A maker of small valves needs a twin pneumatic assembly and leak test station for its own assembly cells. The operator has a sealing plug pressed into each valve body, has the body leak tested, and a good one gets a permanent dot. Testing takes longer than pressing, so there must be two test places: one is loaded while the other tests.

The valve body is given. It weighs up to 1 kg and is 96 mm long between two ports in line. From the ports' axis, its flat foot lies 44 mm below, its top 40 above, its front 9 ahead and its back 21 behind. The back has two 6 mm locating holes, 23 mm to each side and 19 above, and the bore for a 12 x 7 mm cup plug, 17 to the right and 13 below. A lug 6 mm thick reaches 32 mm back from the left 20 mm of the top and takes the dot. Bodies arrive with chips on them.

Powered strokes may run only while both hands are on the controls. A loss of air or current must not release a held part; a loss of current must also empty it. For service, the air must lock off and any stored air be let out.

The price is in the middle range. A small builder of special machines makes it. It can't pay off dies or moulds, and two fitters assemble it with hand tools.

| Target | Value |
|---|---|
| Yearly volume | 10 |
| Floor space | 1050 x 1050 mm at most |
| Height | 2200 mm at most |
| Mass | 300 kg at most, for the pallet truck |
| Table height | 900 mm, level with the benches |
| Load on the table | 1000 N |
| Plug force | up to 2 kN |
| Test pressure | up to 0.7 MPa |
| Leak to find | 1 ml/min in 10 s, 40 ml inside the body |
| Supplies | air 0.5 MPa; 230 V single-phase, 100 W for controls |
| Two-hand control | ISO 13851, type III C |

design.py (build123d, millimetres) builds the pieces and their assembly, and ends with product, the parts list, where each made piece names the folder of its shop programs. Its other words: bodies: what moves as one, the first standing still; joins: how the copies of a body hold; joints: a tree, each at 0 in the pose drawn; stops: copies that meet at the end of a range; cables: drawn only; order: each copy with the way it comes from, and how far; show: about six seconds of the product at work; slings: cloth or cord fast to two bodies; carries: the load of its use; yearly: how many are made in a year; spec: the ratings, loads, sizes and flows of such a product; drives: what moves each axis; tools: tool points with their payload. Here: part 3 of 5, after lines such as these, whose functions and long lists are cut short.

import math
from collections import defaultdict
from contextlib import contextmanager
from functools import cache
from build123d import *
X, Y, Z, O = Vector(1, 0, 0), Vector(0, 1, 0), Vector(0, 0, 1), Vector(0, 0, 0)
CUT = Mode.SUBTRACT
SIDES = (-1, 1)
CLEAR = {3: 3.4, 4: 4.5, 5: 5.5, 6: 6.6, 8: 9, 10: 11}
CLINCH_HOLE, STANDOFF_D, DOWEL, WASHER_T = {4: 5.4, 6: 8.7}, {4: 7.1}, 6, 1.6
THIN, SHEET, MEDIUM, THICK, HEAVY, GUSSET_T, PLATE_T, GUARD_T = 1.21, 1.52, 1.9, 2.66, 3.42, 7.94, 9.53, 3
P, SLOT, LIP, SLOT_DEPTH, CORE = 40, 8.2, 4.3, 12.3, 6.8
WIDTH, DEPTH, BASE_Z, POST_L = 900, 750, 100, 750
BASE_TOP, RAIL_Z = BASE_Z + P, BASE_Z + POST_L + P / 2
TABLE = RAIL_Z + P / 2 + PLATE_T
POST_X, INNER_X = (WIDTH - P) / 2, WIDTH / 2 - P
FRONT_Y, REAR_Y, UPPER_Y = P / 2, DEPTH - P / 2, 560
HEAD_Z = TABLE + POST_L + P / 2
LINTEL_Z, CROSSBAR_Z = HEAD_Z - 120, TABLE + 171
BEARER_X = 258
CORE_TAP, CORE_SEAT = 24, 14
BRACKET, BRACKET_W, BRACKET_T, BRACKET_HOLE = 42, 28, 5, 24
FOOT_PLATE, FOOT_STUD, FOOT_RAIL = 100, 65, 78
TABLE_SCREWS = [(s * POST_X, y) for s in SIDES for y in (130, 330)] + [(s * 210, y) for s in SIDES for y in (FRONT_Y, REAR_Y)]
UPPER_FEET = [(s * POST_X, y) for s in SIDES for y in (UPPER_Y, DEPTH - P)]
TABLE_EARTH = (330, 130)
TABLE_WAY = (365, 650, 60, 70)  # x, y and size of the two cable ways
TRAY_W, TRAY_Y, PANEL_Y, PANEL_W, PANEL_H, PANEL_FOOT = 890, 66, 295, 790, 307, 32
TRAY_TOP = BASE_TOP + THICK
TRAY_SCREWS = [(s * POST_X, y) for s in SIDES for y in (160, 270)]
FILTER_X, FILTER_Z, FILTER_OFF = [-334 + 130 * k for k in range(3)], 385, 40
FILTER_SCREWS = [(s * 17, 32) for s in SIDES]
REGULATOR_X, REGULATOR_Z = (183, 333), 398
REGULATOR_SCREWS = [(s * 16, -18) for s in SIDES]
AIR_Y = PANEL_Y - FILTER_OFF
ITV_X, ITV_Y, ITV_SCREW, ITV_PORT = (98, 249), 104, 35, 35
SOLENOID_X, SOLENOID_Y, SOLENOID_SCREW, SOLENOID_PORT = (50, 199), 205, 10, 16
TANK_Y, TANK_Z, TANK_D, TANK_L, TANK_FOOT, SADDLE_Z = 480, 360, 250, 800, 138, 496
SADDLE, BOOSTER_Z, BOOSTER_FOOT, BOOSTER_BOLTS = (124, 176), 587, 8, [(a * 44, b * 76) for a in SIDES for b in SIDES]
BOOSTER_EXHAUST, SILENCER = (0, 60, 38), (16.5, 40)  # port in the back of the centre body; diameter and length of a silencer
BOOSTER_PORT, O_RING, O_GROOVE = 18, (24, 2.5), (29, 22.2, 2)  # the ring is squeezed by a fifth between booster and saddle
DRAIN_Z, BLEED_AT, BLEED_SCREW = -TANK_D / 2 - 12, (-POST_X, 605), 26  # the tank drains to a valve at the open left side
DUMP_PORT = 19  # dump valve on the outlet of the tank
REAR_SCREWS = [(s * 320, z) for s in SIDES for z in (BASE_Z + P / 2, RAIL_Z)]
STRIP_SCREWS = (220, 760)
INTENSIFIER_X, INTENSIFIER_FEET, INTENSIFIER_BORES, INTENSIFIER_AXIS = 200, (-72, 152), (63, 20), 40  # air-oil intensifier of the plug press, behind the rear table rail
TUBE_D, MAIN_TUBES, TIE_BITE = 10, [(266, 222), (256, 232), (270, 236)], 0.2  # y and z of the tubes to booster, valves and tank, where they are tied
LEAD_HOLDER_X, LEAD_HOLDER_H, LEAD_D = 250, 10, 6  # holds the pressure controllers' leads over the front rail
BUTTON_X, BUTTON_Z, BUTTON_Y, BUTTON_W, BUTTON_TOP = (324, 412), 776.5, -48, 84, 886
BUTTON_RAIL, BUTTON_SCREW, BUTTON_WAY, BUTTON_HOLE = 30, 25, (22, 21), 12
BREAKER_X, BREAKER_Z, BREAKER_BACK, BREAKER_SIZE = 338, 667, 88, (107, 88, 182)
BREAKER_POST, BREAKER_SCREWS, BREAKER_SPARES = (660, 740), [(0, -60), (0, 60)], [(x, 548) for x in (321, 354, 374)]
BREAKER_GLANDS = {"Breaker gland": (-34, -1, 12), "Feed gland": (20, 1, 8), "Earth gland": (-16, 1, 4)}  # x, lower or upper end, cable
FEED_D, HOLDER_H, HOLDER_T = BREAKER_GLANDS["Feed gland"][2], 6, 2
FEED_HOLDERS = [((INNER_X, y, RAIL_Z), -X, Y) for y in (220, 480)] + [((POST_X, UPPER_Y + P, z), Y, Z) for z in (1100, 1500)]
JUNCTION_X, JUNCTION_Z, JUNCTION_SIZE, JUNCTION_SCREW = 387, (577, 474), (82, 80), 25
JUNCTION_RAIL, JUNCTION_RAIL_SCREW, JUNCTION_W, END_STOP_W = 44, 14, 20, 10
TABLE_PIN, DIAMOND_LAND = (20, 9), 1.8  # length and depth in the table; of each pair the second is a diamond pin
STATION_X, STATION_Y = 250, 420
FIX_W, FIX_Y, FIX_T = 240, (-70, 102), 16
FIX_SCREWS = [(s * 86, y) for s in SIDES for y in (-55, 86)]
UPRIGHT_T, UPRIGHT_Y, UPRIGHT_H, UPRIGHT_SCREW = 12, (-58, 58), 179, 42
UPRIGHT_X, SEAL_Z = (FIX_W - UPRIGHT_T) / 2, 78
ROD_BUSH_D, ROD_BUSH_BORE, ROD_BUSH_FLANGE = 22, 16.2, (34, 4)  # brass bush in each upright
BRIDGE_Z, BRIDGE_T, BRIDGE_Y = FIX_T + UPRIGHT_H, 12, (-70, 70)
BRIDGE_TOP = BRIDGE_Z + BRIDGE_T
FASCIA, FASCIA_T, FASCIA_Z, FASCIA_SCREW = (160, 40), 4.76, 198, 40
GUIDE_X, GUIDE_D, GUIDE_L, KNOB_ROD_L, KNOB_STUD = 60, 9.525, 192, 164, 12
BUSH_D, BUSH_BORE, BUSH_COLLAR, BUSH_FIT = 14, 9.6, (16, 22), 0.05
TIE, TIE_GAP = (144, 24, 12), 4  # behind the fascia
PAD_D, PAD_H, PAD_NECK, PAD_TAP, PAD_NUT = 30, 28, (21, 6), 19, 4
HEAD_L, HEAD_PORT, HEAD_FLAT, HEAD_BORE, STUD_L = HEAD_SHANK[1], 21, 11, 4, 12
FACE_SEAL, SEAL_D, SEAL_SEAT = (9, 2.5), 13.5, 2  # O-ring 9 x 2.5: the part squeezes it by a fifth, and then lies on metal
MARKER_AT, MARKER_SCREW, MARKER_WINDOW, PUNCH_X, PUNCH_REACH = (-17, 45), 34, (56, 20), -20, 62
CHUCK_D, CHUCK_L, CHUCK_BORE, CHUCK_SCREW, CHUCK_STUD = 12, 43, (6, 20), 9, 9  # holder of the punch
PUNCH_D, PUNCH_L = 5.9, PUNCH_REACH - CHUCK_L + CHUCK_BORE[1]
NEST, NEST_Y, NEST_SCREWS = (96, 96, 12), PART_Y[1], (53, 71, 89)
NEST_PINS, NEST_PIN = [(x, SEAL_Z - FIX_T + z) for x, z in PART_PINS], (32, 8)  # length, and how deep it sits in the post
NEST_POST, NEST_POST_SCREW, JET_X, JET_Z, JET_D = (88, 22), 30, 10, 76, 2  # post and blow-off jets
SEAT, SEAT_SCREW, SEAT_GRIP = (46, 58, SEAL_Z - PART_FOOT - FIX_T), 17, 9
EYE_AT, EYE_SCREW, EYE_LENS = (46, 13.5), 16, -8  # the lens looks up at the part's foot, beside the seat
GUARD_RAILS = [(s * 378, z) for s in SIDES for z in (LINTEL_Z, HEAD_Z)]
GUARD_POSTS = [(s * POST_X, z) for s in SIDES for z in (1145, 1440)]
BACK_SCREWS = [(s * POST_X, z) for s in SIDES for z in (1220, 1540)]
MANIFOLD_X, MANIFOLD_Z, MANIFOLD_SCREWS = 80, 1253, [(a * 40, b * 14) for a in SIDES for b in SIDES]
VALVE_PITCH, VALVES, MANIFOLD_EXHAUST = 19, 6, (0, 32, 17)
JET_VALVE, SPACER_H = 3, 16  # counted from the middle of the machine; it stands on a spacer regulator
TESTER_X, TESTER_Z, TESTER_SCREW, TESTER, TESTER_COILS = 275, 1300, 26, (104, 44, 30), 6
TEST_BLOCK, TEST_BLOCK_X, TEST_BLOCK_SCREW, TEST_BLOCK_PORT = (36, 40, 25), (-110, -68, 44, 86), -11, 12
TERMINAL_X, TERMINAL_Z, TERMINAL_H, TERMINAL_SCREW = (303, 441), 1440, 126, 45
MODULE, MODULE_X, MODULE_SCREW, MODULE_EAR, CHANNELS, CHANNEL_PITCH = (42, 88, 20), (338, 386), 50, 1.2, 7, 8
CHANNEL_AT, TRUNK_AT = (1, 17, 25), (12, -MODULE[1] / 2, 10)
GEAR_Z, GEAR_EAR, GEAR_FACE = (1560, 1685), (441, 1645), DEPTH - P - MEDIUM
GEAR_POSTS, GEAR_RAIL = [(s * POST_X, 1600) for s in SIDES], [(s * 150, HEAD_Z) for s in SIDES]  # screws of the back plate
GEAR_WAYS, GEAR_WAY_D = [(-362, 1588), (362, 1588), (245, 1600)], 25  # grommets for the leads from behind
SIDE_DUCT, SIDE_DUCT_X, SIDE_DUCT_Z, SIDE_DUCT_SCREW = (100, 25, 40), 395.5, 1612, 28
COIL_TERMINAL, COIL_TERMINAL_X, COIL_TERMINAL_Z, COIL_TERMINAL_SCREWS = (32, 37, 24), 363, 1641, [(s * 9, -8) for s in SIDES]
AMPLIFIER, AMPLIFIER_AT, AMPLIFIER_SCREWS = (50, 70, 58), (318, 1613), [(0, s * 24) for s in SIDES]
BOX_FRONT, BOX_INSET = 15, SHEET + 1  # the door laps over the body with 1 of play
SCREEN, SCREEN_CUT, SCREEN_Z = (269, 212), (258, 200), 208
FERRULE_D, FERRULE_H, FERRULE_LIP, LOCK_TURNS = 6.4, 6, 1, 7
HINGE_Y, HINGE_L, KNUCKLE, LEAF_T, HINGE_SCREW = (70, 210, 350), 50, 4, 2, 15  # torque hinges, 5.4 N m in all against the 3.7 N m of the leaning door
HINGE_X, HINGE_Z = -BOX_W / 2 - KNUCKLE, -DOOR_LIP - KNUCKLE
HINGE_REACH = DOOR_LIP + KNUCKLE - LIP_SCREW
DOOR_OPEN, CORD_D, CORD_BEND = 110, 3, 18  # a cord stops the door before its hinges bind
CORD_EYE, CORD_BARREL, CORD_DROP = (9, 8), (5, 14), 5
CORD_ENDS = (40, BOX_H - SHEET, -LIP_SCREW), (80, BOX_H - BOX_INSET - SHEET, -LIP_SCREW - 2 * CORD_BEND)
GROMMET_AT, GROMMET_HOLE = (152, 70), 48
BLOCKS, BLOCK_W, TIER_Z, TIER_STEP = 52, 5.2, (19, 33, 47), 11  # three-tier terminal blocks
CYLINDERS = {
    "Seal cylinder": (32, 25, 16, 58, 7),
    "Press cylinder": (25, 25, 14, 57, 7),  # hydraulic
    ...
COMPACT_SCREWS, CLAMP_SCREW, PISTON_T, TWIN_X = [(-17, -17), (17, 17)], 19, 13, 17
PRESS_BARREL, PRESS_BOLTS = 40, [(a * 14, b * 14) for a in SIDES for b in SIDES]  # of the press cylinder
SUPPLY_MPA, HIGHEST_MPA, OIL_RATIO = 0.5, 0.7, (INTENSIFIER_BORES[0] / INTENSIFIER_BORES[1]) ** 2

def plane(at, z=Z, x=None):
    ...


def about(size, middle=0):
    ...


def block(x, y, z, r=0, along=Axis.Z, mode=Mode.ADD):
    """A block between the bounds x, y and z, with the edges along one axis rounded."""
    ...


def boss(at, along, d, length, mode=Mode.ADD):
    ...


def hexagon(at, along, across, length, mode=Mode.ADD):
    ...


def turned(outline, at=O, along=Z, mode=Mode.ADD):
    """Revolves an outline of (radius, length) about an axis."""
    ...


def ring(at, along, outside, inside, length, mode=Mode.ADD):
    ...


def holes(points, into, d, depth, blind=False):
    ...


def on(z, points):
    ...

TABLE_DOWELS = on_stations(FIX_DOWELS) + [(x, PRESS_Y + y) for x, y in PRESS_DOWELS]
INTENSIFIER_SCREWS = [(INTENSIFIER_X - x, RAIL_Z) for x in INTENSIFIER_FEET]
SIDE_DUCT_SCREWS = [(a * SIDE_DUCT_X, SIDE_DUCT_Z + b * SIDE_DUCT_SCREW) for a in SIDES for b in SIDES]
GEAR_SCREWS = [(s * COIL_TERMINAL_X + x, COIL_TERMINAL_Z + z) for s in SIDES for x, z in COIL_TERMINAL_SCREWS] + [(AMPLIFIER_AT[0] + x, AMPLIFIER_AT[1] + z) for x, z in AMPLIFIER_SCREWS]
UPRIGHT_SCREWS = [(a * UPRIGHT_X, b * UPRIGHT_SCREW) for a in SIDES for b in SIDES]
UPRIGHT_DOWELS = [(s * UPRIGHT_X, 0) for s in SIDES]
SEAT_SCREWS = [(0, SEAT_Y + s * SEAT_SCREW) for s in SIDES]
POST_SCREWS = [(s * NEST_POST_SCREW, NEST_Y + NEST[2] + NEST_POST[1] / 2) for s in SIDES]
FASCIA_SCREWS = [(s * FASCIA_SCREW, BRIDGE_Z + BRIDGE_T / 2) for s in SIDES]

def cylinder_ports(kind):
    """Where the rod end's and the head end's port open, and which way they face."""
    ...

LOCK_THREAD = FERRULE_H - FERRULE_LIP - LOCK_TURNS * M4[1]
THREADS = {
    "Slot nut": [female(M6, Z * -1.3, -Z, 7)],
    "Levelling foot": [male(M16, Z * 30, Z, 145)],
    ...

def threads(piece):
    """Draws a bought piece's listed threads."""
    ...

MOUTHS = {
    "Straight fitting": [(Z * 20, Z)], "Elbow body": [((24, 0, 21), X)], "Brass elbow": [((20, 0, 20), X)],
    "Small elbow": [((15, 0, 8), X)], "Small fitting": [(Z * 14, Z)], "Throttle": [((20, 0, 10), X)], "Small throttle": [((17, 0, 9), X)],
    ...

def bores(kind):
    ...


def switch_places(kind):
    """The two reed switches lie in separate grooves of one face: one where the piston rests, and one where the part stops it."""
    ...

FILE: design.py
def tubes_middle(count):
    return sum((Vector(at) for at in MAIN_TUBES[:count]), O) / count


def make_tube_tie(count):
    """Pulled tight round so many of the main tubes, into which it bites a little; its head stands over the highest."""
    centres, r = [Vector(at) - tubes_middle(count) for at in MAIN_TUBES[:count]], TUBE_D / 2 - TIE_BITE

    def bundle(radius, mode):
        for a, b in zip(centres, centres[1:] + centres[:count - 2]):
            with Locations((a + b) / 2):
                SlotCenterToCenter((b - a).length, 2 * radius, rotation=math.degrees(math.atan2(b.Y - a.Y, b.X - a.X)), mode=mode)

    with BuildPart() as tie:
        with BuildSketch():
            bundle(r + 1, Mode.ADD)
            with Locations(centres[-1] + Y * (r + 2)):
                Rectangle(5, 4)
            bundle(r, CUT)
        extrude(amount=1.8, both=True)
    return tie.part


def make_sensor_module():
    """Shares 24 V out to seven sensors, and gathers their signals into one trunk."""
    width, height, depth = MODULE
    with BuildPart() as housing:
        block(about(width), about(height), (MODULE_EAR, depth), r=1.5)
        with Locations(*[(x, height / 2 - 5, depth) for x in range(-15, 16, 5)]):
            Box(2.5, 3, 2, mode=CUT)  # vents
    return housing.part


def make_sensor_module_strap():
    with BuildPart() as strap:
        block(about(MODULE[0] - 8), about(2 * MODULE_SCREW + 10), (0, MODULE_EAR), r=2)
        holes([Y * s * MODULE_SCREW for s in SIDES], Z, CLEAR[4], MODULE_EAR)
    return strap.part


def make_sensor_module_terminals():
    edge, top, z = CHANNEL_AT
    rows = [top - CHANNEL_PITCH * k for k in range(CHANNELS)]
    with BuildPart() as terminals:
        block((edge - 20, edge), (rows[-1] - 5, top + 5), (MODULE[2], z + 5))
        for y in rows:
            block((edge - 18, edge - 2), about(6, y), (z + 2, z + 5), mode=CUT)
            for x in (-15, -10, -5):
                boss((edge + x, y, z + 2), Z, 4, 2)  # clamping screws: supply, ground and signal
    return terminals.part


def make_sensor_module_lamp():
    with BuildPart() as lamp:
        turned([(0, 0), (2.5, 0), (2.5, 2), (1.5, 3), (0, 3)], (8, 29, MODULE[2]))
    return lamp.part


def make_coil_terminal():
    """Twenty ways in two tiers, under a hinged cover."""
    width, height, depth = COIL_TERMINAL
    with BuildPart() as terminal_block:
        block(about(width), about(height), (0, depth - 6), r=1)
        block(about(width), (height / 2 - 13, height / 2), (depth - 6, depth), r=1)
        with Locations((0, -6, depth - 6)):
            with GridLocations(6, 10, 5, 2):
                Box(4, 6, 6, mode=CUT)
        threads("Coil terminal")
    return terminal_block.part


def make_leak_amplifier():
    width, height, depth = AMPLIFIER
    with BuildPart() as amplifier:
        block(about(width), about(height), (0, depth), r=2)
        chamfer(amplifier.edges().group_by(Axis.Z)[-1], 1)
        threads("Leak amplifier")
    return amplifier.part


def rail_clip(width):
    """The groove that takes a top-hat rail 35 x 7.5, EN 60715."""
    block(about(width), about(27.4), (2.5, 6.5), mode=CUT)
    block(about(width), about(35), (6.5, 7.5), mode=CUT)


def make_junction_block():
    with BuildPart() as junction:
        block(about(JUNCTION_W), about(62), (2.5, 30), r=2)
        rail_clip(JUNCTION_W)
    return junction.part


def make_end_stop():
    with BuildPart() as stop:
        block(about(END_STOP_W), about(46), (2.5, 14), r=1.5, along=Axis.X)
        rail_clip(END_STOP_W)
        for s in SIDES:
            boss((0, s * 12, 14), Z, 7, 3)
    return stop.part


def make_mains_plug():
    with BuildPart() as plug:
        turned([(0, 0), (8, 0), (9, 18), (18, 28), (18, 58), (0, 58)])
        for at in ((-6.4, 0, 58), (6.4, 0, 58), (0, 11, 58)):
            boss(at, Z, 4, 17)
    return plug.part


def make_screen_case():
    with BuildPart() as case:
        block(about(SCREEN[0]), about(SCREEN[1]), (0, 6), r=5)
        chamfer(case.edges().group_by(Axis.Z)[-1], 1.5)
        block(about(SCREEN_CUT[0] - 1), about(SCREEN_CUT[1] - 1), (-46, 0), r=2)
        block(about(230), about(152, -2), (4.5, 6), mode=CUT)
        boss((-104, 88, 6), Z, 4, 0.4)  # run lamp
    return case.part


def make_screen_glass():
    with BuildPart() as glass:
        block(about(228), about(150, -2), (4.5, 5.5))
    return glass.part


def make_screen_clamp():
    with BuildPart() as clamp:
        block(about(16), (0, 11), (-26, -14))
        boss((0, 7, -30), Z, 4, 30 - SHEET)
    return clamp.part

def make_device(kind):
    """A 22 mm panel device: bezel in front, threaded barrel and contacts behind."""
    with BuildPart() as device:
        turned([(0, -44), (10, -44), (10, -14), (0, -14)])
        threads(kind)
        turned([(0, 0), (15, 0), (15, 7), (13.5, 10), (0, 10)])
        if kind == "Buzzer":
            with BuildSketch(Plane.XY.offset(10)):
                with PolarLocations(6.5, 4, 45):
                    SlotOverall(7, 2.6)
            extrude(amount=-3, mode=CUT)
        if kind == "Selector":
            boss(Z * 10, Z, 23, 4)
            with BuildSketch(Plane.XY.offset(14)):
                RectangleRounded(25, 7, 2, rotation=45)
            extrude(amount=11)
    return device.part


def make_lens(d):
    with BuildPart() as lens:
        turned([(0, 10), (d / 2, 10), (d / 2, 14), (d / 2 - 2, 16), (0, 17)])
    return lens.part


def make_keys():
    """The key in its lock, with its ring and the spare that hangs from it."""
    with BuildPart() as keys:
        boss(Z * 10, Z, 14, 3)
        boss((-1, 0, 23), X, 22, 2)
        ring((0, -17, 22), Z, 21, 18, 2)
        boss((-1, -33, 23), X, 17, 2)
        block(about(2), (-50, -38), about(7, 23))
    return keys.part


def make_ring_nut():
    with BuildPart() as nut:
        boss(O, Z, 29, 7)
        threads("Ring nut")
    return nut.part


def make_grommet():
    r = GROMMET_HOLE / 2
    with BuildPart() as grommet:
        turned([(20, -SHEET - 3), (r + 1, -SHEET - 3), (r + 2, -SHEET), (r, -SHEET), (r, 0), (30, 0), (30, 7), (27, 12), (20, 12)])
    return grommet.part


def make_hinge_door_leaf():
    """The hinge's pin lies on z; x points into the box and y to its back."""
    with BuildPart() as leaf:
        block((KNUCKLE - LEAF_T, KNUCKLE), (-HINGE_REACH - 5.5, 0), about(HINGE_L))
        boss(Z * -HINGE_L / 2, Z, 2 * KNUCKLE + 0.4, HINGE_L, CUT)
        block((KNUCKLE - LEAF_T, KNUCKLE), (-KNUCKLE - 1, 0), about(HINGE_L / 2 - 0.2))
        boss(Z * (0.1 - HINGE_L / 4), Z, 2 * KNUCKLE, HINGE_L / 2 - 0.2)
        boss(Z * -HINGE_L / 2, Z, KNUCKLE + 0.06, HINGE_L, CUT)
        holes([(KNUCKLE, -HINGE_REACH, s * HINGE_SCREW) for s in SIDES], -X, CLEAR[4], LEAF_T)
    return leaf.part


def make_hinge_box_leaf():
    wall = KNUCKLE + BOX_INSET
    with BuildPart() as leaf:
        block((wall - LEAF_T, wall), (0, HINGE_REACH + 5.5), about(HINGE_L))
        for s in SIDES:
            block((0, wall), (0, KNUCKLE), (s * HINGE_L / 4, s * HINGE_L / 2))
            boss(Z * s * HINGE_L / 4, Z * s, 2 * KNUCKLE, HINGE_L / 4)
        boss(Z * -HINGE_L / 2, Z, KNUCKLE, HINGE_L)
        holes([(wall, HINGE_REACH, s * HINGE_SCREW) for s in SIDES], -X, CLEAR[4], LEAF_T)
    return leaf.part


def make_lock_ferrule():
    """Pressed into the pull; its lip keeps the screw's thread from coming out."""
    with BuildPart() as ferrule:
        spigot, lip = (FERRULE_D + 0.06) / 2, FERRULE_H - FERRULE_LIP
        turned([(2.1, -1.4), (spigot, -1.4), (spigot, 0), (4.5, 0), (4.5, FERRULE_H), (1.55, FERRULE_H), (1.55, lip), (2.1, lip)])
    return ferrule.part


def make_lock_screw():
    with BuildPart() as screw:
        turned([(0, LOCK_THREAD), (1.5, LOCK_THREAD), (1.5, FERRULE_H), (5.5, FERRULE_H), (5.5, FERRULE_H + 3.5), (4.5, FERRULE_H + 4.5), (0, FERRULE_H + 4.5)])
        hexagon(Z * (FERRULE_H + 4.5), -Z, 3, 2.5, CUT)
        threads("Lock screw")
    return screw.part


def make_cord_eye():
    """A threaded eye, with a barrel that is crimped on the cord."""
    with BuildPart() as eye:
        boss(O, -Y, *CORD_EYE)
        boss(Y * -CORD_DROP, -X, CORD_D + 2, CORD_BARREL[1])
        holes([(-CORD_BARREL[0], -CORD_DROP, 0)], -X, CORD_D, CORD_BARREL[1])
        threads("Cord eye")
    return eye.part


def make_door_cord():
    """Lies in a loop under the top of the closed box, and is taut when the door is wide open."""
    door_eye, box_eye = (Vector(at) - Y * CORD_DROP for at in CORD_ENDS)
    hinge = Vector(HINGE_X, 0, HINGE_Z)
    taut = (hinge + (door_eye - hinge).rotate(Axis.Y, -DOOR_OPEN) - box_eye).length
    turn = (door_eye.X + box_eye.X + math.pi * CORD_BEND - taut) / 2
    door_end, box_end = (eye - X * CORD_BARREL[0] for eye in (door_eye, box_eye))
    a, b = (Vector(turn, end.Y, end.Z) for end in (door_end, box_end))
    with BuildPart() as cord:
        with BuildLine() as run:
            Line(door_end, a)
            ThreePointArc(a, (a + b) / 2 - X * (a - b).length / 2, b)
            Line(b, box_end)
        with BuildSketch(plane(door_end, -X)) as section:
            Circle(CORD_D / 2)
        sweep(section.sketch, run.line)
    return cord.part


def make_small_grommet(hole, bore, t):
    r = hole / 2
    with BuildPart() as grommet:
        turned([(bore / 2, -t - 2), (r, -t - 2), (r + 1, -t), (r, -t), (r, 0), (r + 2, 0), (r + 1.5, 2), (bore / 2, 2)])
    return grommet.part


def make_table_grommet():
    width, depth = TABLE_WAY[2:]
    with BuildPart() as grommet:
        for grow, z in ((4, (0, 2)), (0, (-PLATE_T, 0)), (1, (-PLATE_T - 2, -PLATE_T))):
            block(about(width + 2 * grow), about(depth + 2 * grow), z, r=12 + grow)
        block(about(width - 4), about(depth - 4), (-PLATE_T - 2, 2), r=10, mode=CUT)
    return grommet.part


def make_earth_lug():
    with BuildPart() as lug:
        block((-16, 0), about(4.5), (0, 0.8))
        boss(O, Z, 8.5, 0.8)
        boss((-9, 0, 2.5), -X, 5, 8)
        holes([O], Z, 4.3, 0.8)
    return lug.part


def make_din_rail(length, screw):
    with BuildPart() as rail:
        block(about(length), about(27), (0, 7.5))
        block(about(length), about(35), (6.5, 7.5))
        block(about(length), about(25), (1, 7.5), mode=CUT)
        holes([X * s * screw for s in SIDES], Z, CLEAR[4], 1)
    return rail.part


def make_wire_duct(length, width, height, screw, pitch):
    with BuildPart() as duct:
        block(about(length), about(width), (0, height))
        block(about(length), about(width - 3), (1.5, height), mode=CUT)
        with Locations(*[(x, 0, height) for x in range(pitch - length // 2, length // 2, pitch)]):
            Box(pitch / 2, width, 2 * (height - 12), mode=CUT)
        holes([X * s * screw for s in SIDES], Z, CLEAR[4], 1.5)
    return duct.part


# Units on the rails: rail, x, width, height, depth
RAIL_UNITS = {
    "Controller": (1, -150, 150, 90, 85), "Output unit": (1, -48, 50, 90, 85), "Analogue unit": (1, 22, 86, 90, 56),
    "Two-hand relay": (1, 77, 22.5, 100, 92), "Safety relay": (1, 100, 22.5, 100, 92), "Contactor": (1, 140, 45, 58, 62),
    "Power supply": (0, -195, 50, 95, 92), "Fuse block": (0, -152, 32, 62, 50), "Terminal strip": (0, 0, BLOCKS * BLOCK_W, 76, 54), "Circuit protector": (0, 160, 35, 73, 66),
}


def make_terminal_strip():
    """Each tier of each block is a way of its own, with a screw terminal at either end."""
    _, _, width, height, _ = RAIL_UNITS["Terminal strip"]
    with BuildPart() as strip:
        for tier, z in enumerate(TIER_Z):
            half = height / 2 - TIER_STEP * tier
            block(about(width), (-half, half), (2.5, z + 7))
            with Locations((0, 0, z + 7)):
                with GridLocations(BLOCK_W, 2 * half - TIER_STEP, BLOCKS, 2):
                    Box(3.6, 3.6, 6, mode=CUT)
        rail_clip(width)
    return strip.part


def make_rail_unit(kind):
    """A housing with a clip for the rail and a row of screw terminals along its upper and lower edge."""
    _, _, width, height, depth = RAIL_UNITS[kind]
    with BuildPart() as unit:
        block(about(width), about(height), (2.5, depth - 14))
        block(about(width), about(height - 26), (depth - 14, depth), r=2)
        rail_clip(width)
        count = int(width // 10)
        with Locations(*[(10 * k - 5 * (count - 1), s * (height / 2 - 6.5), depth - 14) for k in range(count) for s in SIDES]):
            Box(6, 6, 6, mode=CUT)
    return unit.part


# ---------------------------------------------------------------- where each copy stands, in the order of assembly

places, bodies, joins, joints, drives, stops, tools = defaultdict(list), defaultdict(list), [], [], [], [], []
steps, fasteners, mouths, leads = [[]], {}, {}, {}


def spot(at, z=Z, x=None):
    return plane(at, z, x).location


def facing(x, y, z):
    return spot((x, y, z), -Y, X)


def point(place, at):
    return (place * Pos(Vector(at))).position


def heading(place, way):
    return (point(place, way) - place.position).normalized()


def numbers(vector):
    return [round(v, 4) for v in Vector(vector)]


def copy(piece, place, body=None):
    places[piece].append(place)
    name = f"{piece}-{len(places[piece])}"
    if body:
        bodies[body].append(name)
    return name


def put(names, way, travel, **more):
    steps[-1].append({"put": names, "from": numbers(way), "travel": travel, **more})


def fit(piece, place, way=Z, travel=60, body=None):
    """One copy; it comes from the direction way of its own axes."""
    name = copy(piece, place, body)
    put([name], heading(place, way), travel)
    return name


def unit(pieces, place, way=Z, travel=60, body=None):
    """The parts of one bought unit: names, or names with their places in it."""
    names = [copy(p, place, body) if isinstance(p, str) else copy(p[0], place * p[1], body) for p in pieces]
    put(names, heading(place, way), travel)
    return names


@contextmanager
def bench(name, way, travel):
    """What is put together aside, and then goes in as one."""
    steps.append([])
    yield
    steps[-2].append({"group": name, "steps": steps.pop()})
    put([f"@{name}"], way, travel)


def screws(kind, d, length, place, points, out=Z, body=None, travel=None):
    piece = f"{kind} M{d}x{length}"
    fasteners[piece] = (kind, d, length)
    names = [copy(piece, place * spot(at, out), body) for at in points]
    put(names, heading(place, out), travel or length + 20)
    return names


def pressed(piece, place, points, out, into, travel=25, body=None):
    names = [copy(piece, place * spot(at, out), body) for at in points]
    put(names, heading(place, out), travel)
    joins.extend([name, into, "press"] for name in names)
    return names


def slot_nuts(seats):
    """Each seat: a point on a profile's face, the way out of the slot, and the slot's direction."""
    for at, out, along in seats:
        put([copy("Slot nut", spot(at, out, along))], out, 15, turn={"at": numbers(at), "axis": numbers(out), "angle": 90})


@contextmanager
def bolted(seats, grip, kind="Button screw", length=12):
    """Slot nuts first, then the piece, then its screws."""
    slot_nuts(seats)
    yield
    screws(kind, 6, length, Pos(), [Vector(at) + out * grip for at, out, _ in seats], seats[0][1])


def cable_holders(seats):
    with bolted(seats, HOLDER_T):
        for seat in seats:
            fit("Cable holder", spot(*seat), Z, 15)


def corner(at, u, v, under=None, piece="Corner bracket"):
    """A corner bracket with its legs along u and v. under: the leg along u lies on the table, and takes a screw of that length."""
    at = Vector(at)
    seats = [(at + u * BRACKET_HOLE, v, u), (at + v * BRACKET_HOLE, u, v)]
    slot_nuts(seats[1:] if under else seats)
    fit(piece, spot(at, v, u), X + Z, 25)
    for (seat, out, _), length in zip(seats, (under or 16, 16)):
        screws("Cap screw", 6, length, Pos(), [seat + out * BRACKET_T], out, travel=60)


def earth_point(place, length):
    """A toothed washer and a ring terminal under a screw of their own."""
    fit("Lock washer", place, Z, 70)
    fit("Earth lug", place * Pos(0, 0, 0.5), Z, 70)
    screws("Button screw", 4, length, place, [Z * 1.3], travel=70)


def earth_stud(place, body=None):
    """The same on a screw through the box's wall, under a nut."""
    screws("Button screw", 4, 8, place, [Z * -SHEET], -Z, body)
    for piece, z in (("Lock washer", 0), ("Earth lug", 0.5), ("Nut M4", 1.3)):
        fit(piece, place * Pos(0, 0, z), Z, 15, body)


def note_mouths(key, piece, place, body=None):
    mouths[key] = [(body or "frame", point(place, Vector(at) - out * 2), heading(place, out)) for at, out in MOUTHS[piece]]


def fitting(key, piece, at, out, toward=None, body=None):
    """Screws a push-in fitting into a port, its mouth turned toward the given side."""
    place = spot(at, out, toward)
    unit(["Elbow stud", piece] if piece == "Elbow body" else [piece], place, Z, 12, body)
    note_mouths(key, piece, place, body)


def union(key, piece, place):
    """A fitting that hangs in its tubes."""
    name = fit(piece, place, Z, 10)
    note_mouths(key, piece, place)
    return name


def cylinder(kind, joint, place, way, travel, on_body=None):
    """A cylinder, the joint that it drives and its end stops."""
    bore, stroke, *_ = CYLINDERS[kind]
    fixed = [copy(f"{kind} barrel", place, on_body)]
    fixed += [copy(f"{kind} {part}", place * Pos(at), on_body) for part in ("cover", "bush", "rod seal") for at in bores(kind)]
    fixed += [copy(f"{kind} switch", place * groove.location, on_body) for groove in switch_places(kind)]
    moving = [copy(f"{kind} rod", place, joint)]
    moving += [copy(f"{kind} {part}", place * Pos(at), joint) for part in ("piston seal", "wear band") for at in bores(kind)]
    put(fixed + moving, way, travel)
    thrust = len(bores(kind)) * math.pi * bore**2 / 4 * (OIL_RATIO if kind == "Press cylinder" else 1)
    joints.append({"name": joint, "type": "slide", "on": on_body or "frame", "moves": joint, "at": numbers(place.position), "axis": numbers(heading(place, Z)), "range": [0, stroke]})
    drives.append({"joint": joint, "by": [fixed[0], moving[0]], "rated": round(thrust * SUPPLY_MPA), "peak": round(thrust * HIGHEST_MPA), "speed": {"Clamp cylinder": 150, "Press cylinder": 80}.get(kind, 100)})
    stops.extend([{"joint": joint, "at": 0, "between": [moving[0], fixed[0]]}, {"joint": joint, "at": stroke, "between": [moving[0], fixed[1]]}])
    along = Z if kind == "Clamp cylinder" else -Z
    leads[joint] = [(on_body or "frame", point(place, groove.origin + along * 10 - groove.z_dir * 2), heading(place, along)) for groove in switch_places(kind)]


def throttles(kind, joint, place, towards):
    points, out = cylinder_ports(kind)
    for end, at, toward in zip(("back", "out"), points, towards):
        fitting((joint, end), "Throttle" if CYLINDERS[kind][0] == 32 else "Small throttle", point(place, at), heading(place, out), toward)


def compact_cylinder(kind, joint, place, toward):
    cylinder(kind, joint, place, heading(place, -Z), 20)
    length = CYLINDERS[kind][3]
    screws("Cap screw", 5, length + 2, place, on(7 - length, COMPACT_SCREWS), -Z)
    throttles(kind, joint, place, (toward, toward))


def press_cylinder(place, toward):
    """Oil drives it out, and air takes it back."""
    kind, joint = "Press cylinder", "plug press"
    cylinder(kind, joint, place, heading(place, -Z), 20, "shuttle")
    screws("Cap screw", 5, 65, place, on(4 - CYLINDERS[kind][3], PRESS_BOLTS), -Z, "shuttle")
    points, out = cylinder_ports(kind)
    for key, piece, at in zip(((joint, "back"), "press oil"), ("Meter-in throttle", "Hose elbow"), points):
        fitting(key, piece, point(place, at), heading(place, out), toward, "shuttle")


def face_seal(seat, holder, body=None):
    """Sits in its seat by its outside; seat: the mouth, with z out of it."""
    joins.append([fit("Face seal", seat * Pos(0, 0, FACE_SEAL[1] / 2 - SEAL_SEAT), Z, 10, body), holder, "press"])


def lay_base():
    with bench("base", Z, 50):
        for y in (FRONT_Y, REAR_Y):
            with bench(f"base frame at {y:.0f}", Y, 60):
                fit("Long rail", spot((-INNER_X, y, BASE_Z + P / 2), X, Y), Y)
                for s in SIDES:
                    fit("Post", Pos(s * POST_X, y, BASE_Z), X * s)
                    corner((s * INNER_X, y, BASE_TOP), X * -s, Z)
                fit("Centre post", Pos(0, y, BASE_TOP))
                for s in SIDES if y == FRONT_Y else (1,):
                    corner((s * P / 2, y, BASE_TOP), X * s, Z)
            if y == FRONT_Y:
                for x in (-POST_X, -BEARER_X, BEARER_X, POST_X):
                    fit("Side rail", spot((x, P, BASE_Z + P / 2), Y, X))
        for s in SIDES:
            for y, inward in ((P, Y), (DEPTH - P, -Y)):
                corner((s * POST_X, y, BASE_TOP), inward, Z)
                corner((s * (BEARER_X - P / 2), y, BASE_Z + P / 2), X * -s, inward)
        for turn, (x, y) in enumerate(((-WIDTH / 2, 0), (WIDTH / 2, 0), (WIDTH / 2, DEPTH), (-WIDTH / 2, DEPTH))):
            place = Pos(x, y, BASE_Z - PLATE_T) * Rot(0, 0, 90 * turn)
            seats = [(point(place, (*at, PLATE_T)), -Z, heading(place, along)) for at, along in (((FOOT_RAIL, P / 2), X), ((P / 2, FOOT_RAIL), Y))]
            with bolted(seats, PLATE_T, length=20):
                fit("Foot plate", place, -Z)
            screws("Button screw", 8, 25, place, [(P / 2, P / 2, 0)], -Z)
            stud_at = place * Pos(FOOT_STUD, FOOT_STUD, PLATE_T - BASE_Z)
            with bench(f"foot {turn + 1}", -Z, 90):
                fit("Levelling foot", stud_at)
                fit("Nut M16", stud_at * Pos(0, 0, 30), Z, 150)
            fit("Nut M16", stud_at * Pos(0, 0, BASE_Z), Z, 80)


def gauge(name, place):
    return [(f"{name} gauge", place), (f"{name} dial", place)]


DUMP = spot((TANK_L / 2 + 16, TANK_Y, TANK_Z), X, -Y)


def lay_air_supply():
    with bolted([((a * BEARER_X, TANK_Y + b * TANK_FOOT, BASE_TOP), Z, Y) for a in SIDES for b in SIDES], 5, "Cap screw", 16):
        with bench("tank set", Z, 720):
            fit("Tank", Pos(0, TANK_Y, TANK_Z))
            fitting("drain", "Brass elbow", (0, TANK_Y, TANK_Z + DRAIN_Z), -Z, -X)
            fit("O-ring", Pos(0, TANK_Y, SADDLE_Z - O_GROOVE[2] / 2), Z, 10)
            booster = Pos(0, TANK_Y, BOOSTER_Z)
            barrels = [(piece, spot((s * 30, y, z), X * s)) for piece, y, z in (("Booster barrel", 0, 0), ("Booster pipe", -24, 53.5)) for s in SIDES]
            unit(["Booster body", *barrels, "Booster pistons", ("Booster knob", Pos(0, 0, 60)), *gauge("Booster", facing(24, -42, 86))], booster)
            screws("Hex bolt", 10, 20, booster, on(SADDLE_Z - BOOSTER_Z + BOOSTER_FOOT, BOOSTER_BOLTS))
            fitting("booster", "Elbow body", point(booster, (10, -60, 38)), -Y, -Z)
            fit("Silencer", booster * spot(BOOSTER_EXHAUST, Y), Z, 12)
            fit("Safety valve", spot((-TANK_L / 2 - 8, TANK_Y, TANK_Z), -X), Z, 15)
            fit("Tank bush", spot((TANK_L / 2 + 8, TANK_Y, TANK_Z), X), Z, 15)
            unit(["Dump valve body", "Dump valve coil"], DUMP, Z, 12)
            fitting("tank", "Straight fitting", point(DUMP, (15, 0, DUMP_PORT)), -Y)
            fit("Pressure switch", DUMP * spot((0, 15, DUMP_PORT), Y), Z, 12)
    place = Pos(*BLEED_AT, BASE_TOP)
    with bolted([(point(place, Y * BLEED_SCREW), Z, Y)], 2):
        fit("Bleed valve", place)
    note_mouths("bleed", "Bleed valve", place)

    with bolted([((s * BEARER_X, PANEL_Y + PANEL_FOOT - 12, BASE_TOP), Z, Y) for s in SIDES], HEAVY):
        with bench("air panel", Z, 720):
            sheet = fit("Air panel", facing(0, PANEL_Y, BASE_TOP))
            pressed("Hardened clinch nut M4", Pos(), [(x + a, PANEL_Y + HEAVY, FILTER_Z + b) for x in FILTER_X for a, b in FILTER_SCREWS], Y, sheet, 8)
            for k, x in enumerate(FILTER_X):
                place = Pos(x, AIR_Y, FILTER_Z)
                with bench(f"filter {k + 1}", -Y, 40):
                    unit([f"Filter {part}" for part in ("head", "bowl", "element", "drain", "bracket")], place)
                    if k == 0:
                        fit("Inlet coupling", place * spot(X * -26.5, -X, -Z), Z, 12)
                    else:
                        fitting(("filter in", k), "Straight fitting", point(place, X * -26.5), -X)
                    if k < 2:
                        fitting(("filter out", k), "Straight fitting", point(place, X * 26.5), X)
                    else:
                        fit("Shut-off valve", place * Pos(58.5, 0, 0), X, 12)
                        fitting("clean air", "Elbow body", point(place, X * 80.5), X, -Z)
                screws("Button screw", 4, 8, place, [(a, FILTER_OFF - 2, b) for a, b in FILTER_SCREWS], -Y)
            for s, x in zip(SIDES, REGULATOR_X):
                place = Pos(x, AIR_Y, REGULATOR_Z)
                with bench(f"regulator at {x}", -Y, 40):
                    unit(["Regulator body", "Regulator knob", "Regulator bracket", *gauge("Regulator", facing(0, -27, -15))], place)
                    fitting(("regulator in", s), "Straight fitting", point(place, X * -27 * s), X * -s)
                    fitting(("regulator out", s), "Elbow body", point(place, X * 27 * s), X * s, -Z)
                screws("Button screw", 5, 10, place, [(a, FILTER_OFF + HEAVY, b) for a, b in REGULATOR_SCREWS], Y)

    with bolted([((x, y, BASE_TOP), Z, Y) for x, y in TRAY_SCREWS], THICK, "Cap screw"):
        with bench("tray", Z, 45):
            sheet = fit("Tray", Pos(0, 0, BASE_TOP))
            pressed("Hardened clinch nut M4", Pos(), [(x + b * ITV_SCREW, ITV_Y, BASE_TOP) for x in ITV_X for b in SIDES], -Z, sheet, 8)
            for s, x, x_valve in zip(SIDES, ITV_X, SOLENOID_X):
                place = Pos(x_valve, SOLENOID_Y, TRAY_TOP)
                with bench(f"supply valve at {x_valve}", Z, 40):
                    unit(["Supply valve body", "Supply valve coil"], place)
                    fitting(("supply in", s), "Brass elbow", point(place, (20, 0, SOLENOID_PORT)), X, Z)
                    fitting(("supply out", s), "Brass elbow", point(place, (-20, 0, SOLENOID_PORT)), -X, -Y)
                screws("Button screw", 4, 8, place, [(0, b * SOLENOID_SCREW, -THICK) for b in SIDES], -Z)
                place = Pos(x, ITV_Y, TRAY_TOP)
                unit([f"Pressure controller {part}" for part in ("base", "cover", "display", "bracket")], place)
                screws("Button screw", 4, 8, place, [(b * ITV_SCREW, 0, 1.6) for b in SIDES])
                for end, b in (("controller in", -1), ("controller out", 1)):
                    fitting((end, s), "Brass elbow", point(place, (b * 25, 0, ITV_PORT)), X * b, Y)
    union("regulator tee", "Union tee", spot((sum(REGULATOR_X) / 2, AIR_Y, REGULATOR_Z), -Z, X))
    for key, at in (("booster feed", (48, 270, 220)), ("valve feed", (133, *MAIN_TUBES[1])), ("tank feed", (256, *MAIN_TUBES[2]))):
        union(key, "Union elbow", Pos(at))
    union("test branch", "Branch", spot((398, 226, 205), Z, Y))
    with bolted([((LEAD_HOLDER_X, FRONT_Y, BASE_TOP), Z, X)], HOLDER_T):
        fit("Lead holder", Pos(LEAD_HOLDER_X, FRONT_Y, BASE_TOP), Z, 15)


def lay_table():
    for y in (FRONT_Y, REAR_Y):
        place = spot((-WIDTH / 2, y, RAIL_Z), X, Y)
        rail = fit("Table rail", place, Y)
        screws("Cap screw", 8, 45, Pos(), [(x, y, RAIL_Z + P / 2 - CORE_SEAT) for x in (-POST_X, 0, POST_X)])
        for s in SIDES:
            joins.append([fit("End cap", spot((s * WIDTH / 2, y, RAIL_Z), X * s), Z, 15), rail, "press"])
    under = RAIL_Z - P / 2
    for s in SIDES:
        fit("Side rail", spot((s * POST_X, P, RAIL_Z), Y, X), -Y)
        corner((s * INNER_X, FRONT_Y, under), X * -s, -Z)
        corner((s * P / 2, FRONT_Y, under), X * s, -Z, piece="Stepped bracket")
        corner((s * POST_X, P, under), Y, -Z)
        corner((s * POST_X, DEPTH - P, under), -Y, -Z)
    cable_holders(FEED_HOLDERS[:2])
    slot_nuts([((x, y - BRACKET_HOLE, TABLE - PLATE_T), Z, Y) for x, y in UPPER_FEET])
    with bolted([((x, y, TABLE - PLATE_T), Z, Y if abs(x) == POST_X else X) for x, y in TABLE_SCREWS], PLATE_T, "Flat screw", 20):
        table = fit("Table plate", Pos(0, 0, TABLE - PLATE_T))
    pins = [Vector(at) for at in on(TABLE - TABLE_PIN[1], TABLE_DOWELS)]
    pressed("Dowel", Pos(), pins[::2], Z, table)
    for round_pin, at in zip(pins[::2], pins[1::2]):
        joins.append([fit("Diamond pin", spot(at, Z, (at - round_pin).normalized()), Z, 25), table, "press"])
    for s in SIDES:
        joins.append([fit("Table grommet", Pos(s * TABLE_WAY[0], TABLE_WAY[1], TABLE), Z, 20), table, "snap"])
    earth_point(spot((*TABLE_EARTH, TABLE - PLATE_T), -Z, Y), 10)


def lay_front_electrics():
    for s, z in zip(SIDES, JUNCTION_Z):
        place = spot((s * POST_X, P + MEDIUM, z), -Y, X * s)
        with bolted([((s * POST_X, P, z + b * JUNCTION_SCREW), Y, Z) for b in SIDES], MEDIUM):
            with bench(f"junction at {z}", Y, 35):
                seat = place * Pos(JUNCTION_X - POST_X, 0, MEDIUM)
                pressed("Hardened clinch nut M4", seat, [(b * JUNCTION_RAIL_SCREW, 0, -MEDIUM) for b in SIDES], -Z, fit("Junction plate", place), 8)
                rail = fit("Short DIN rail", seat)
                screws("Button screw", 4, 6, seat, [(b * JUNCTION_RAIL_SCREW, 0, 1) for b in SIDES])
                joins.append([fit("Junction block", seat, -X, 40), rail, "clamp"])
                for b in SIDES:
                    joins.append([fit("End stop", seat * Pos(b * (JUNCTION_W + END_STOP_W) / 2, 0, 0), X * b, 20), rail, "clamp"])
    with bolted([((INNER_X, FRONT_Y, z), -X, Z) for z in BREAKER_POST], HEAVY):
        fit("Breaker bracket", facing(0, BREAKER_BACK + HEAVY, 0), Z, 100)
    place = facing(BREAKER_X, BREAKER_BACK, BREAKER_Z)
    glands = [(piece, spot((x, s * (BREAKER_SIZE[2] - 3) / 2, 40), Y * s)) for piece, (x, s, _) in BREAKER_GLANDS.items()]
    unit(["Breaker case", "Breaker escutcheon", "Breaker handle", *glands], place, Z, 100)
    screws("Button screw", 5, 10, place, on(-HEAVY, BREAKER_SCREWS), -Z)
    for s in SIDES:
        for x, pieces in zip(BUTTON_X, (("Start box base", "Start box", "Start guard", "Start button"), ("Stop box base", "Stop box", "Stop collar", "Stop mushroom"))):
            with bolted([((s * x + b * BUTTON_RAIL, 0, RAIL_Z), -Y, X) for b in SIDES], HEAVY):
                bracket = fit("Button bracket", facing(s * x, 0, BUTTON_Z))
            joins.append([fit("Small grommet", spot((s * (x - BUTTON_WAY[0]), -HEAVY, BUTTON_Z + BUTTON_WAY[1]), -Y), Z, 10), bracket, "snap"])
            place = Pos(s * x, BUTTON_Y, BUTTON_Z + HEAVY)
            unit(pieces, place, -Y, 90)
            screws("Button screw", 4, 12, place, [(b * BUTTON_SCREW, 0, -HEAVY) for b in SIDES], -Z)


def lay_gear_bay():
    seats = [((x, DEPTH - P, z), -Y, along) for row, along in ((GEAR_POSTS, Z), (GEAR_RAIL, X)) for x, z in row]
    slot_nuts(seats)
    with bench("gear bay", -Y, 25):
        back = facing(0, DEPTH - P, 0)
        plate = fit("Gear plate", back)
        pressed("Clinch nut M4", back, on(0, SIDE_DUCT_SCREWS), -Z, plate, 8)
        for x, z in GEAR_WAYS:
            joins.append([fit("Gear grommet", facing(x, GEAR_FACE, z), Z, 10), plate, "snap"])
        for s in SIDES:
            fit("Side duct", spot((s * SIDE_DUCT_X, GEAR_FACE, SIDE_DUCT_Z), -Y, Z))
            fit("Coil terminal", facing(s * COIL_TERMINAL_X, GEAR_FACE, COIL_TERMINAL_Z))
        fit("Leak amplifier", facing(AMPLIFIER_AT[0], GEAR_FACE, AMPLIFIER_AT[1]))
        screws("Button screw", 4, 8, back, on(MEDIUM + 1.5, SIDE_DUCT_SCREWS), travel=50)
        screws("Button screw", 4, 8, back, on(0, GEAR_SCREWS), -Z)
    steps[-1][-1] = {"put": ["@gear bay"], "path": [numbers(move) for move in (Y * -25, Z * -42, X * -(WIDTH + 20))]}  # in from the left, under the head rail
    for at, out, _ in seats:
        screws("Button screw", 6, 12, Pos(), [Vector(at) + out * MEDIUM], out)


def lay_upper_frame():
    upper_y = UPPER_Y + P / 2
    for x, y in UPPER_FEET:
        fit("Post", Pos(x, y + P / 2, TABLE))
        corner((x, y, TABLE), -Y, Z, under=25)
        if (x, y) == (POST_X, UPPER_Y):
            cable_holders(FEED_HOLDERS[2:])
    fit("Upper centre post", Pos(0, upper_y, TABLE))
    corner((0, UPPER_Y + P, TABLE), Y, Z, under=16)
    for s in SIDES:
        fit("Head rail", spot((s * POST_X, UPPER_Y, HEAD_Z), Y, -X), Y)
        screws("Cap screw", 8, 45, Pos(), [(s * POST_X, y, HEAD_Z + P / 2 - CORE_SEAT) for y in (upper_y, REAR_Y)])
    for y, z in ((REAR_Y, CROSSBAR_Z), (upper_y, LINTEL_Z), (upper_y, HEAD_Z), (REAR_Y, HEAD_Z)):
        fit("Long rail", spot((-INNER_X, y, z), X, Y), Y)
        for s in SIDES:
            corner((s * INNER_X, y, z - P / 2), X * -s, -Z)
    for s in SIDES:
        corner((s * P / 2, upper_y, LINTEL_Z - P / 2), X * s, -Z)

    for k, x in enumerate(TEST_BLOCK_X):
        place = Pos(x, REAR_Y, CROSSBAR_Z + P / 2)
        with bolted([(point(place, X * TEST_BLOCK_SCREW), Z, X)], TEST_BLOCK[2], "Cap screw", 35):
            fit("Test block", place)
        fit("Pressure sensor", place * spot((0, -P / 2, TEST_BLOCK_PORT), -Y), Z, 12)
        fitting(("block in", k), "Small fitting", point(place, (0, P / 2, TEST_BLOCK_PORT)), Y)
        fitting(("block out", k), "Small fitting", point(place, Z * TEST_BLOCK[2]), Z)

    for s in SIDES:
        place = spot((0, DEPTH - P, TERMINAL_Z), -Y, X * s)
        with bolted([((s * POST_X, DEPTH - P, TERMINAL_Z + b * TERMINAL_SCREW), -Y, Z) for b in SIDES], MEDIUM):
            with bench(f"terminals {s:+}", -Y, 30):
                plate = fit("Terminal plate", place)
                pressed("Clinch nut M4", Pos(), [(s * x, DEPTH - P, TERMINAL_Z + b * MODULE_SCREW) for x in MODULE_X for b in SIDES], Y, plate, 8)
                for x in MODULE_X:
                    module = facing(s * x, GEAR_FACE, TERMINAL_Z)
                    unit(["Sensor module", *(f"Sensor module {part}" for part in ("strap", "terminals", "lamp"))], module)
                    screws("Button screw", 4, 6, module, [(0, b * MODULE_SCREW, MODULE_EAR) for b in SIDES])
    lay_gear_bay()

    with bolted([((x, DEPTH, z), Y, Z) for x, z in BACK_SCREWS], MEDIUM):
        with bench("valve panel", Y, 60):
            fit("Upper rear panel", facing(0, DEPTH + MEDIUM, 0))
            for s in SIDES:
                place = spot((s * MANIFOLD_X, DEPTH + MEDIUM, MANIFOLD_Z), Y, -X)
                seats = [Pos(s * ((VALVES - 1) / 2 - k) * VALVE_PITCH, 0, 0) for k in range(VALVES)]
                valves = [("Solenoid valve", seat * Pos(0, 0, SPACER_H * (k == JET_VALVE))) for k, seat in enumerate(seats)]
                manifold = unit(["Manifold", ("Jet regulator", seats[JET_VALVE]), *valves], place)[0]
                screws("Button screw", 4, 10, place, on(-MEDIUM, MANIFOLD_SCREWS), -Z)
                fit("Silencer", place * spot(MANIFOLD_EXHAUST, Y), Z, 12)
                note_mouths(("manifold", s), "Manifold", place)
                if s < 0:
                    pressed("Blanking plug", place, [MOUTHS["Manifold"][-1][0]], X, manifold, 10)
                place = spot((s * TESTER_X, DEPTH + MEDIUM, TESTER_Z), Y, -X)
                tester = unit(["Test valve body", "Test valve coils", "Reference chamber", "Differential sensor"], place)[0]
                if s < 0:
                    pressed("Small plug", place, [MOUTHS["Test valve body"][-1][0]], -Y, tester, 12)
                screws("Button screw", 4, 10, place, [(b * TESTER_SCREW, 0, -MEDIUM) for b in SIDES], -Z)
                note_mouths(("test valve", s), "Test valve body", place)

    slot_nuts([((x, DEPTH, z), Y, X) for x, z in INTENSIFIER_SCREWS])
    with bolted([((x, DEPTH, z), Y, X) for x, z in REAR_SCREWS], MEDIUM):
        fit("Lower rear panel", facing(0, DEPTH + MEDIUM, 0), -Z)
    place = spot((INTENSIFIER_X, DEPTH + MEDIUM, RAIL_Z), Y, -X)
    unit(["Intensifier", "Oil cup"], place)
    screws("Cap screw", 6, 16, place, [(x, 0, 5) for x in INTENSIFIER_FEET], travel=90)
    for key, piece, port in zip(("intensifier oil", ("plug press", "out")), ("Hose elbow", "Meter-in throttle"), THREADS["Intensifier"]):
        fitting(key, piece, point(place, port["from"]), Z, -X if piece == "Hose elbow" else X)
    for s in SIDES:
        with bolted([((s * POST_X, DEPTH, z), Y, Z) for z in STRIP_SCREWS], THIN):
            fit("Rear strip", spot((s * POST_X, DEPTH + THIN * (s > 0), 0), Y * -s, X * s), Z * -s)
    with bolted([((x, UPPER_Y, z), -Y, X) for x, z in GUARD_RAILS] + [((x, UPPER_Y, z), -Y, Z) for x, z in GUARD_POSTS], GUARD_T + WASHER_T):
        fit("Rear guard", facing(0, UPPER_Y, 0))
        for x, z in GUARD_RAILS + GUARD_POSTS:
            fit("Washer M6", facing(x, UPPER_Y - GUARD_T, z), Z, 20)

def lay_fixture(s, side):
    at = Pos(s * STATION_X, STATION_Y, TABLE)
    with bench(f"{side} fixture", Z, 60):
        base = fit("Fixture base", at)
        pressed("Dowel", at, on(FIX_T - 11, UPRIGHT_DOWELS), Z, base)
        uprights = [fit("Upright", at * spot((b * UPRIGHT_X, 0, FIX_T), X * -b, Y * -b), Y) for b in SIDES]
        for b, upright in zip(SIDES, uprights):
            bush = at * spot((b * (FIX_W / 2 - UPRIGHT_T - ROD_BUSH_FLANGE[1]), 0, SEAL_Z), X * b)
            joins.append([fit("Upright bush", bush, -Z, 20), upright, "press"])
        screws("Cap screw", 5, 20, at, on(7, UPRIGHT_SCREWS), -Z)
        post = fit("Nest post", at * facing(0, NEST_Y + NEST[2], FIX_T), Y)
        screws("Cap screw", 6, 20, at, on(7, POST_SCREWS), -Z)
        nest = at * facing(0, NEST_Y, FIX_T)
        pressed("Nest pin", nest, on(-NEST[2] - NEST_PIN[1], NEST_PINS), Z, post)
        fit("Nest plate", nest, Z, 30)
        screws("Cap screw", 4, 16, nest, [(0, y, -5) for y in NEST_SCREWS])
        for b in SIDES:
            fitting((side, "jet", b), "Small fitting", point(nest, (b * JET_X, NEST[1], -NEST[2] - NEST_POST[1] / 2)), Z)
        fit("Seat", at * Pos(0, 0, FIX_T))
        screws("Cap screw", 4, 16, at, on(FIX_T + SEAT_GRIP, SEAT_SCREWS))
        fit("Part sensor", at * Pos(*EYE_AT, FIX_T))
        screws("Cap screw", 3, 12, at, [(EYE_AT[0] + b * EYE_SCREW, EYE_AT[1], FIX_T + 7) for b in SIDES])
        for b, end in zip(SIDES, ("left", "right")):
            joint, place = f"{side} station {end} seal", at * spot((b * FIX_W / 2, 0, SEAL_Z), X * -b, Y * -b)
            compact_cylinder("Seal cylinder", joint, place, Y)
            port_down = s < 0 and b < 0
            head_at = place * spot(Z * (CYLINDERS["Seal cylinder"][4] + HEAD_L), -Z, X if port_down else -X)
            head = fit("Seal head", head_at, -Z, 25, joint)
            face_seal(head_at * spot(O, -Z), head, joint)
            fitting((joint, "test"), "Small elbow", point(head_at, (0, HEAD_FLAT, HEAD_PORT)), heading(head_at, Y), Y, joint)
            tools.append({"on": head, "at": numbers(head_at.position), "payload_kg": 0.1})
        for upright, (x, y) in zip(uprights, UPRIGHT_DOWELS):
            pressed("Dowel", at, [(x, y, BRIDGE_Z - 9)], Z, upright)
    screws("Cap screw", 8, 16, at, on(FIX_T - 8.5, FIX_SCREWS))

    clamp, marker = f"{side} hold-down", f"{side} marker"
    with bench(f"{side} bridge", Z, 90):
        bridge = fit("Bridge", at * Pos(0, 0, BRIDGE_Z))
        for b in SIDES:
            joins.append([fit("Guide bush", at * spot((b * GUIDE_X, 0, BRIDGE_TOP + BUSH_COLLAR[1]), -Z), -Z, 20), bridge, "press"])
        place = at * spot(Z * BRIDGE_TOP, -Z, -X)
        cylinder("Clamp cylinder", clamp, place, Z, 50)
        screws("Cap screw", 5, 20, at, [(0, b * CLAMP_SCREW, BRIDGE_Z) for b in SIDES], -Z)
        throttles("Clamp cylinder", clamp, place, (Z, Y))
        place = at * spot((*MARKER_AT, BRIDGE_TOP), -Z, -X)
        cylinder("Marker cylinder", marker, place, Z, 180)
        screws("Cap screw", 4, 20, at, [(MARKER_AT[0] + b * MARKER_SCREW, MARKER_AT[1], BRIDGE_Z) for b in SIDES], -Z)
        throttles("Marker cylinder", marker, place, (X * -s, X * -s))
        holder, tip = (at * Pos(MARKER_AT[0] + PUNCH_X, MARKER_AT[1], BRIDGE_Z - drop) for drop in (CHUCK_L, PUNCH_REACH))
        fit("Punch holder", holder, -Z, 15, marker)
        tools.append({"on": fit("Punch", tip, -Z, 25, marker), "at": numbers(tip.position), "payload_kg": 0.1})
        fit("Set screw M3x4", holder * spot((0, -PUNCH_D / 2 - 4, CHUCK_SCREW), -Y), Z, 8, marker)
        tie_top = BRIDGE_Z - TIE_GAP
        fit("Tie plate", at * Pos(0, 0, tie_top - TIE[2]), -Z, 40, clamp)
        fit("Thin nut M8", at * Pos(0, 0, tie_top - TIE[2] - PAD_NUT), -Z, 30, clamp)
        face = at * Pos(0, 0, tie_top - TIE[2] - PAD_NUT - PAD_H)
        tools.append({"on": fit("Pad", face, -Z, 20, clamp), "at": numbers(face.position), "payload_kg": 1})
        for b, rod in zip(SIDES, ("Guide rod", "Knob rod")):
            fit(rod, at * Pos(b * GUIDE_X, 0, tie_top), Z, 45, clamp)
        screws("Cap screw", 5, 16, at, [(b * GUIDE_X, 0, tie_top - TIE[2] + 6) for b in SIDES], -Z, clamp)
        fit("Knob", at * Pos(GUIDE_X, 0, tie_top + KNOB_ROD_L), Z, 20, clamp)
    screws("Cap screw", 6, 25, at, on(BRIDGE_TOP, UPRIGHT_SCREWS))
    front = at * facing(0, BRIDGE_Y[0], 0)
    fit("Fixture guard", front)
    fit("Fascia", front * Pos(0, 0, GUARD_T))
    screws("Button screw", 5, 16, front, on(GUARD_T + FASCIA_T, FASCIA_SCREWS))
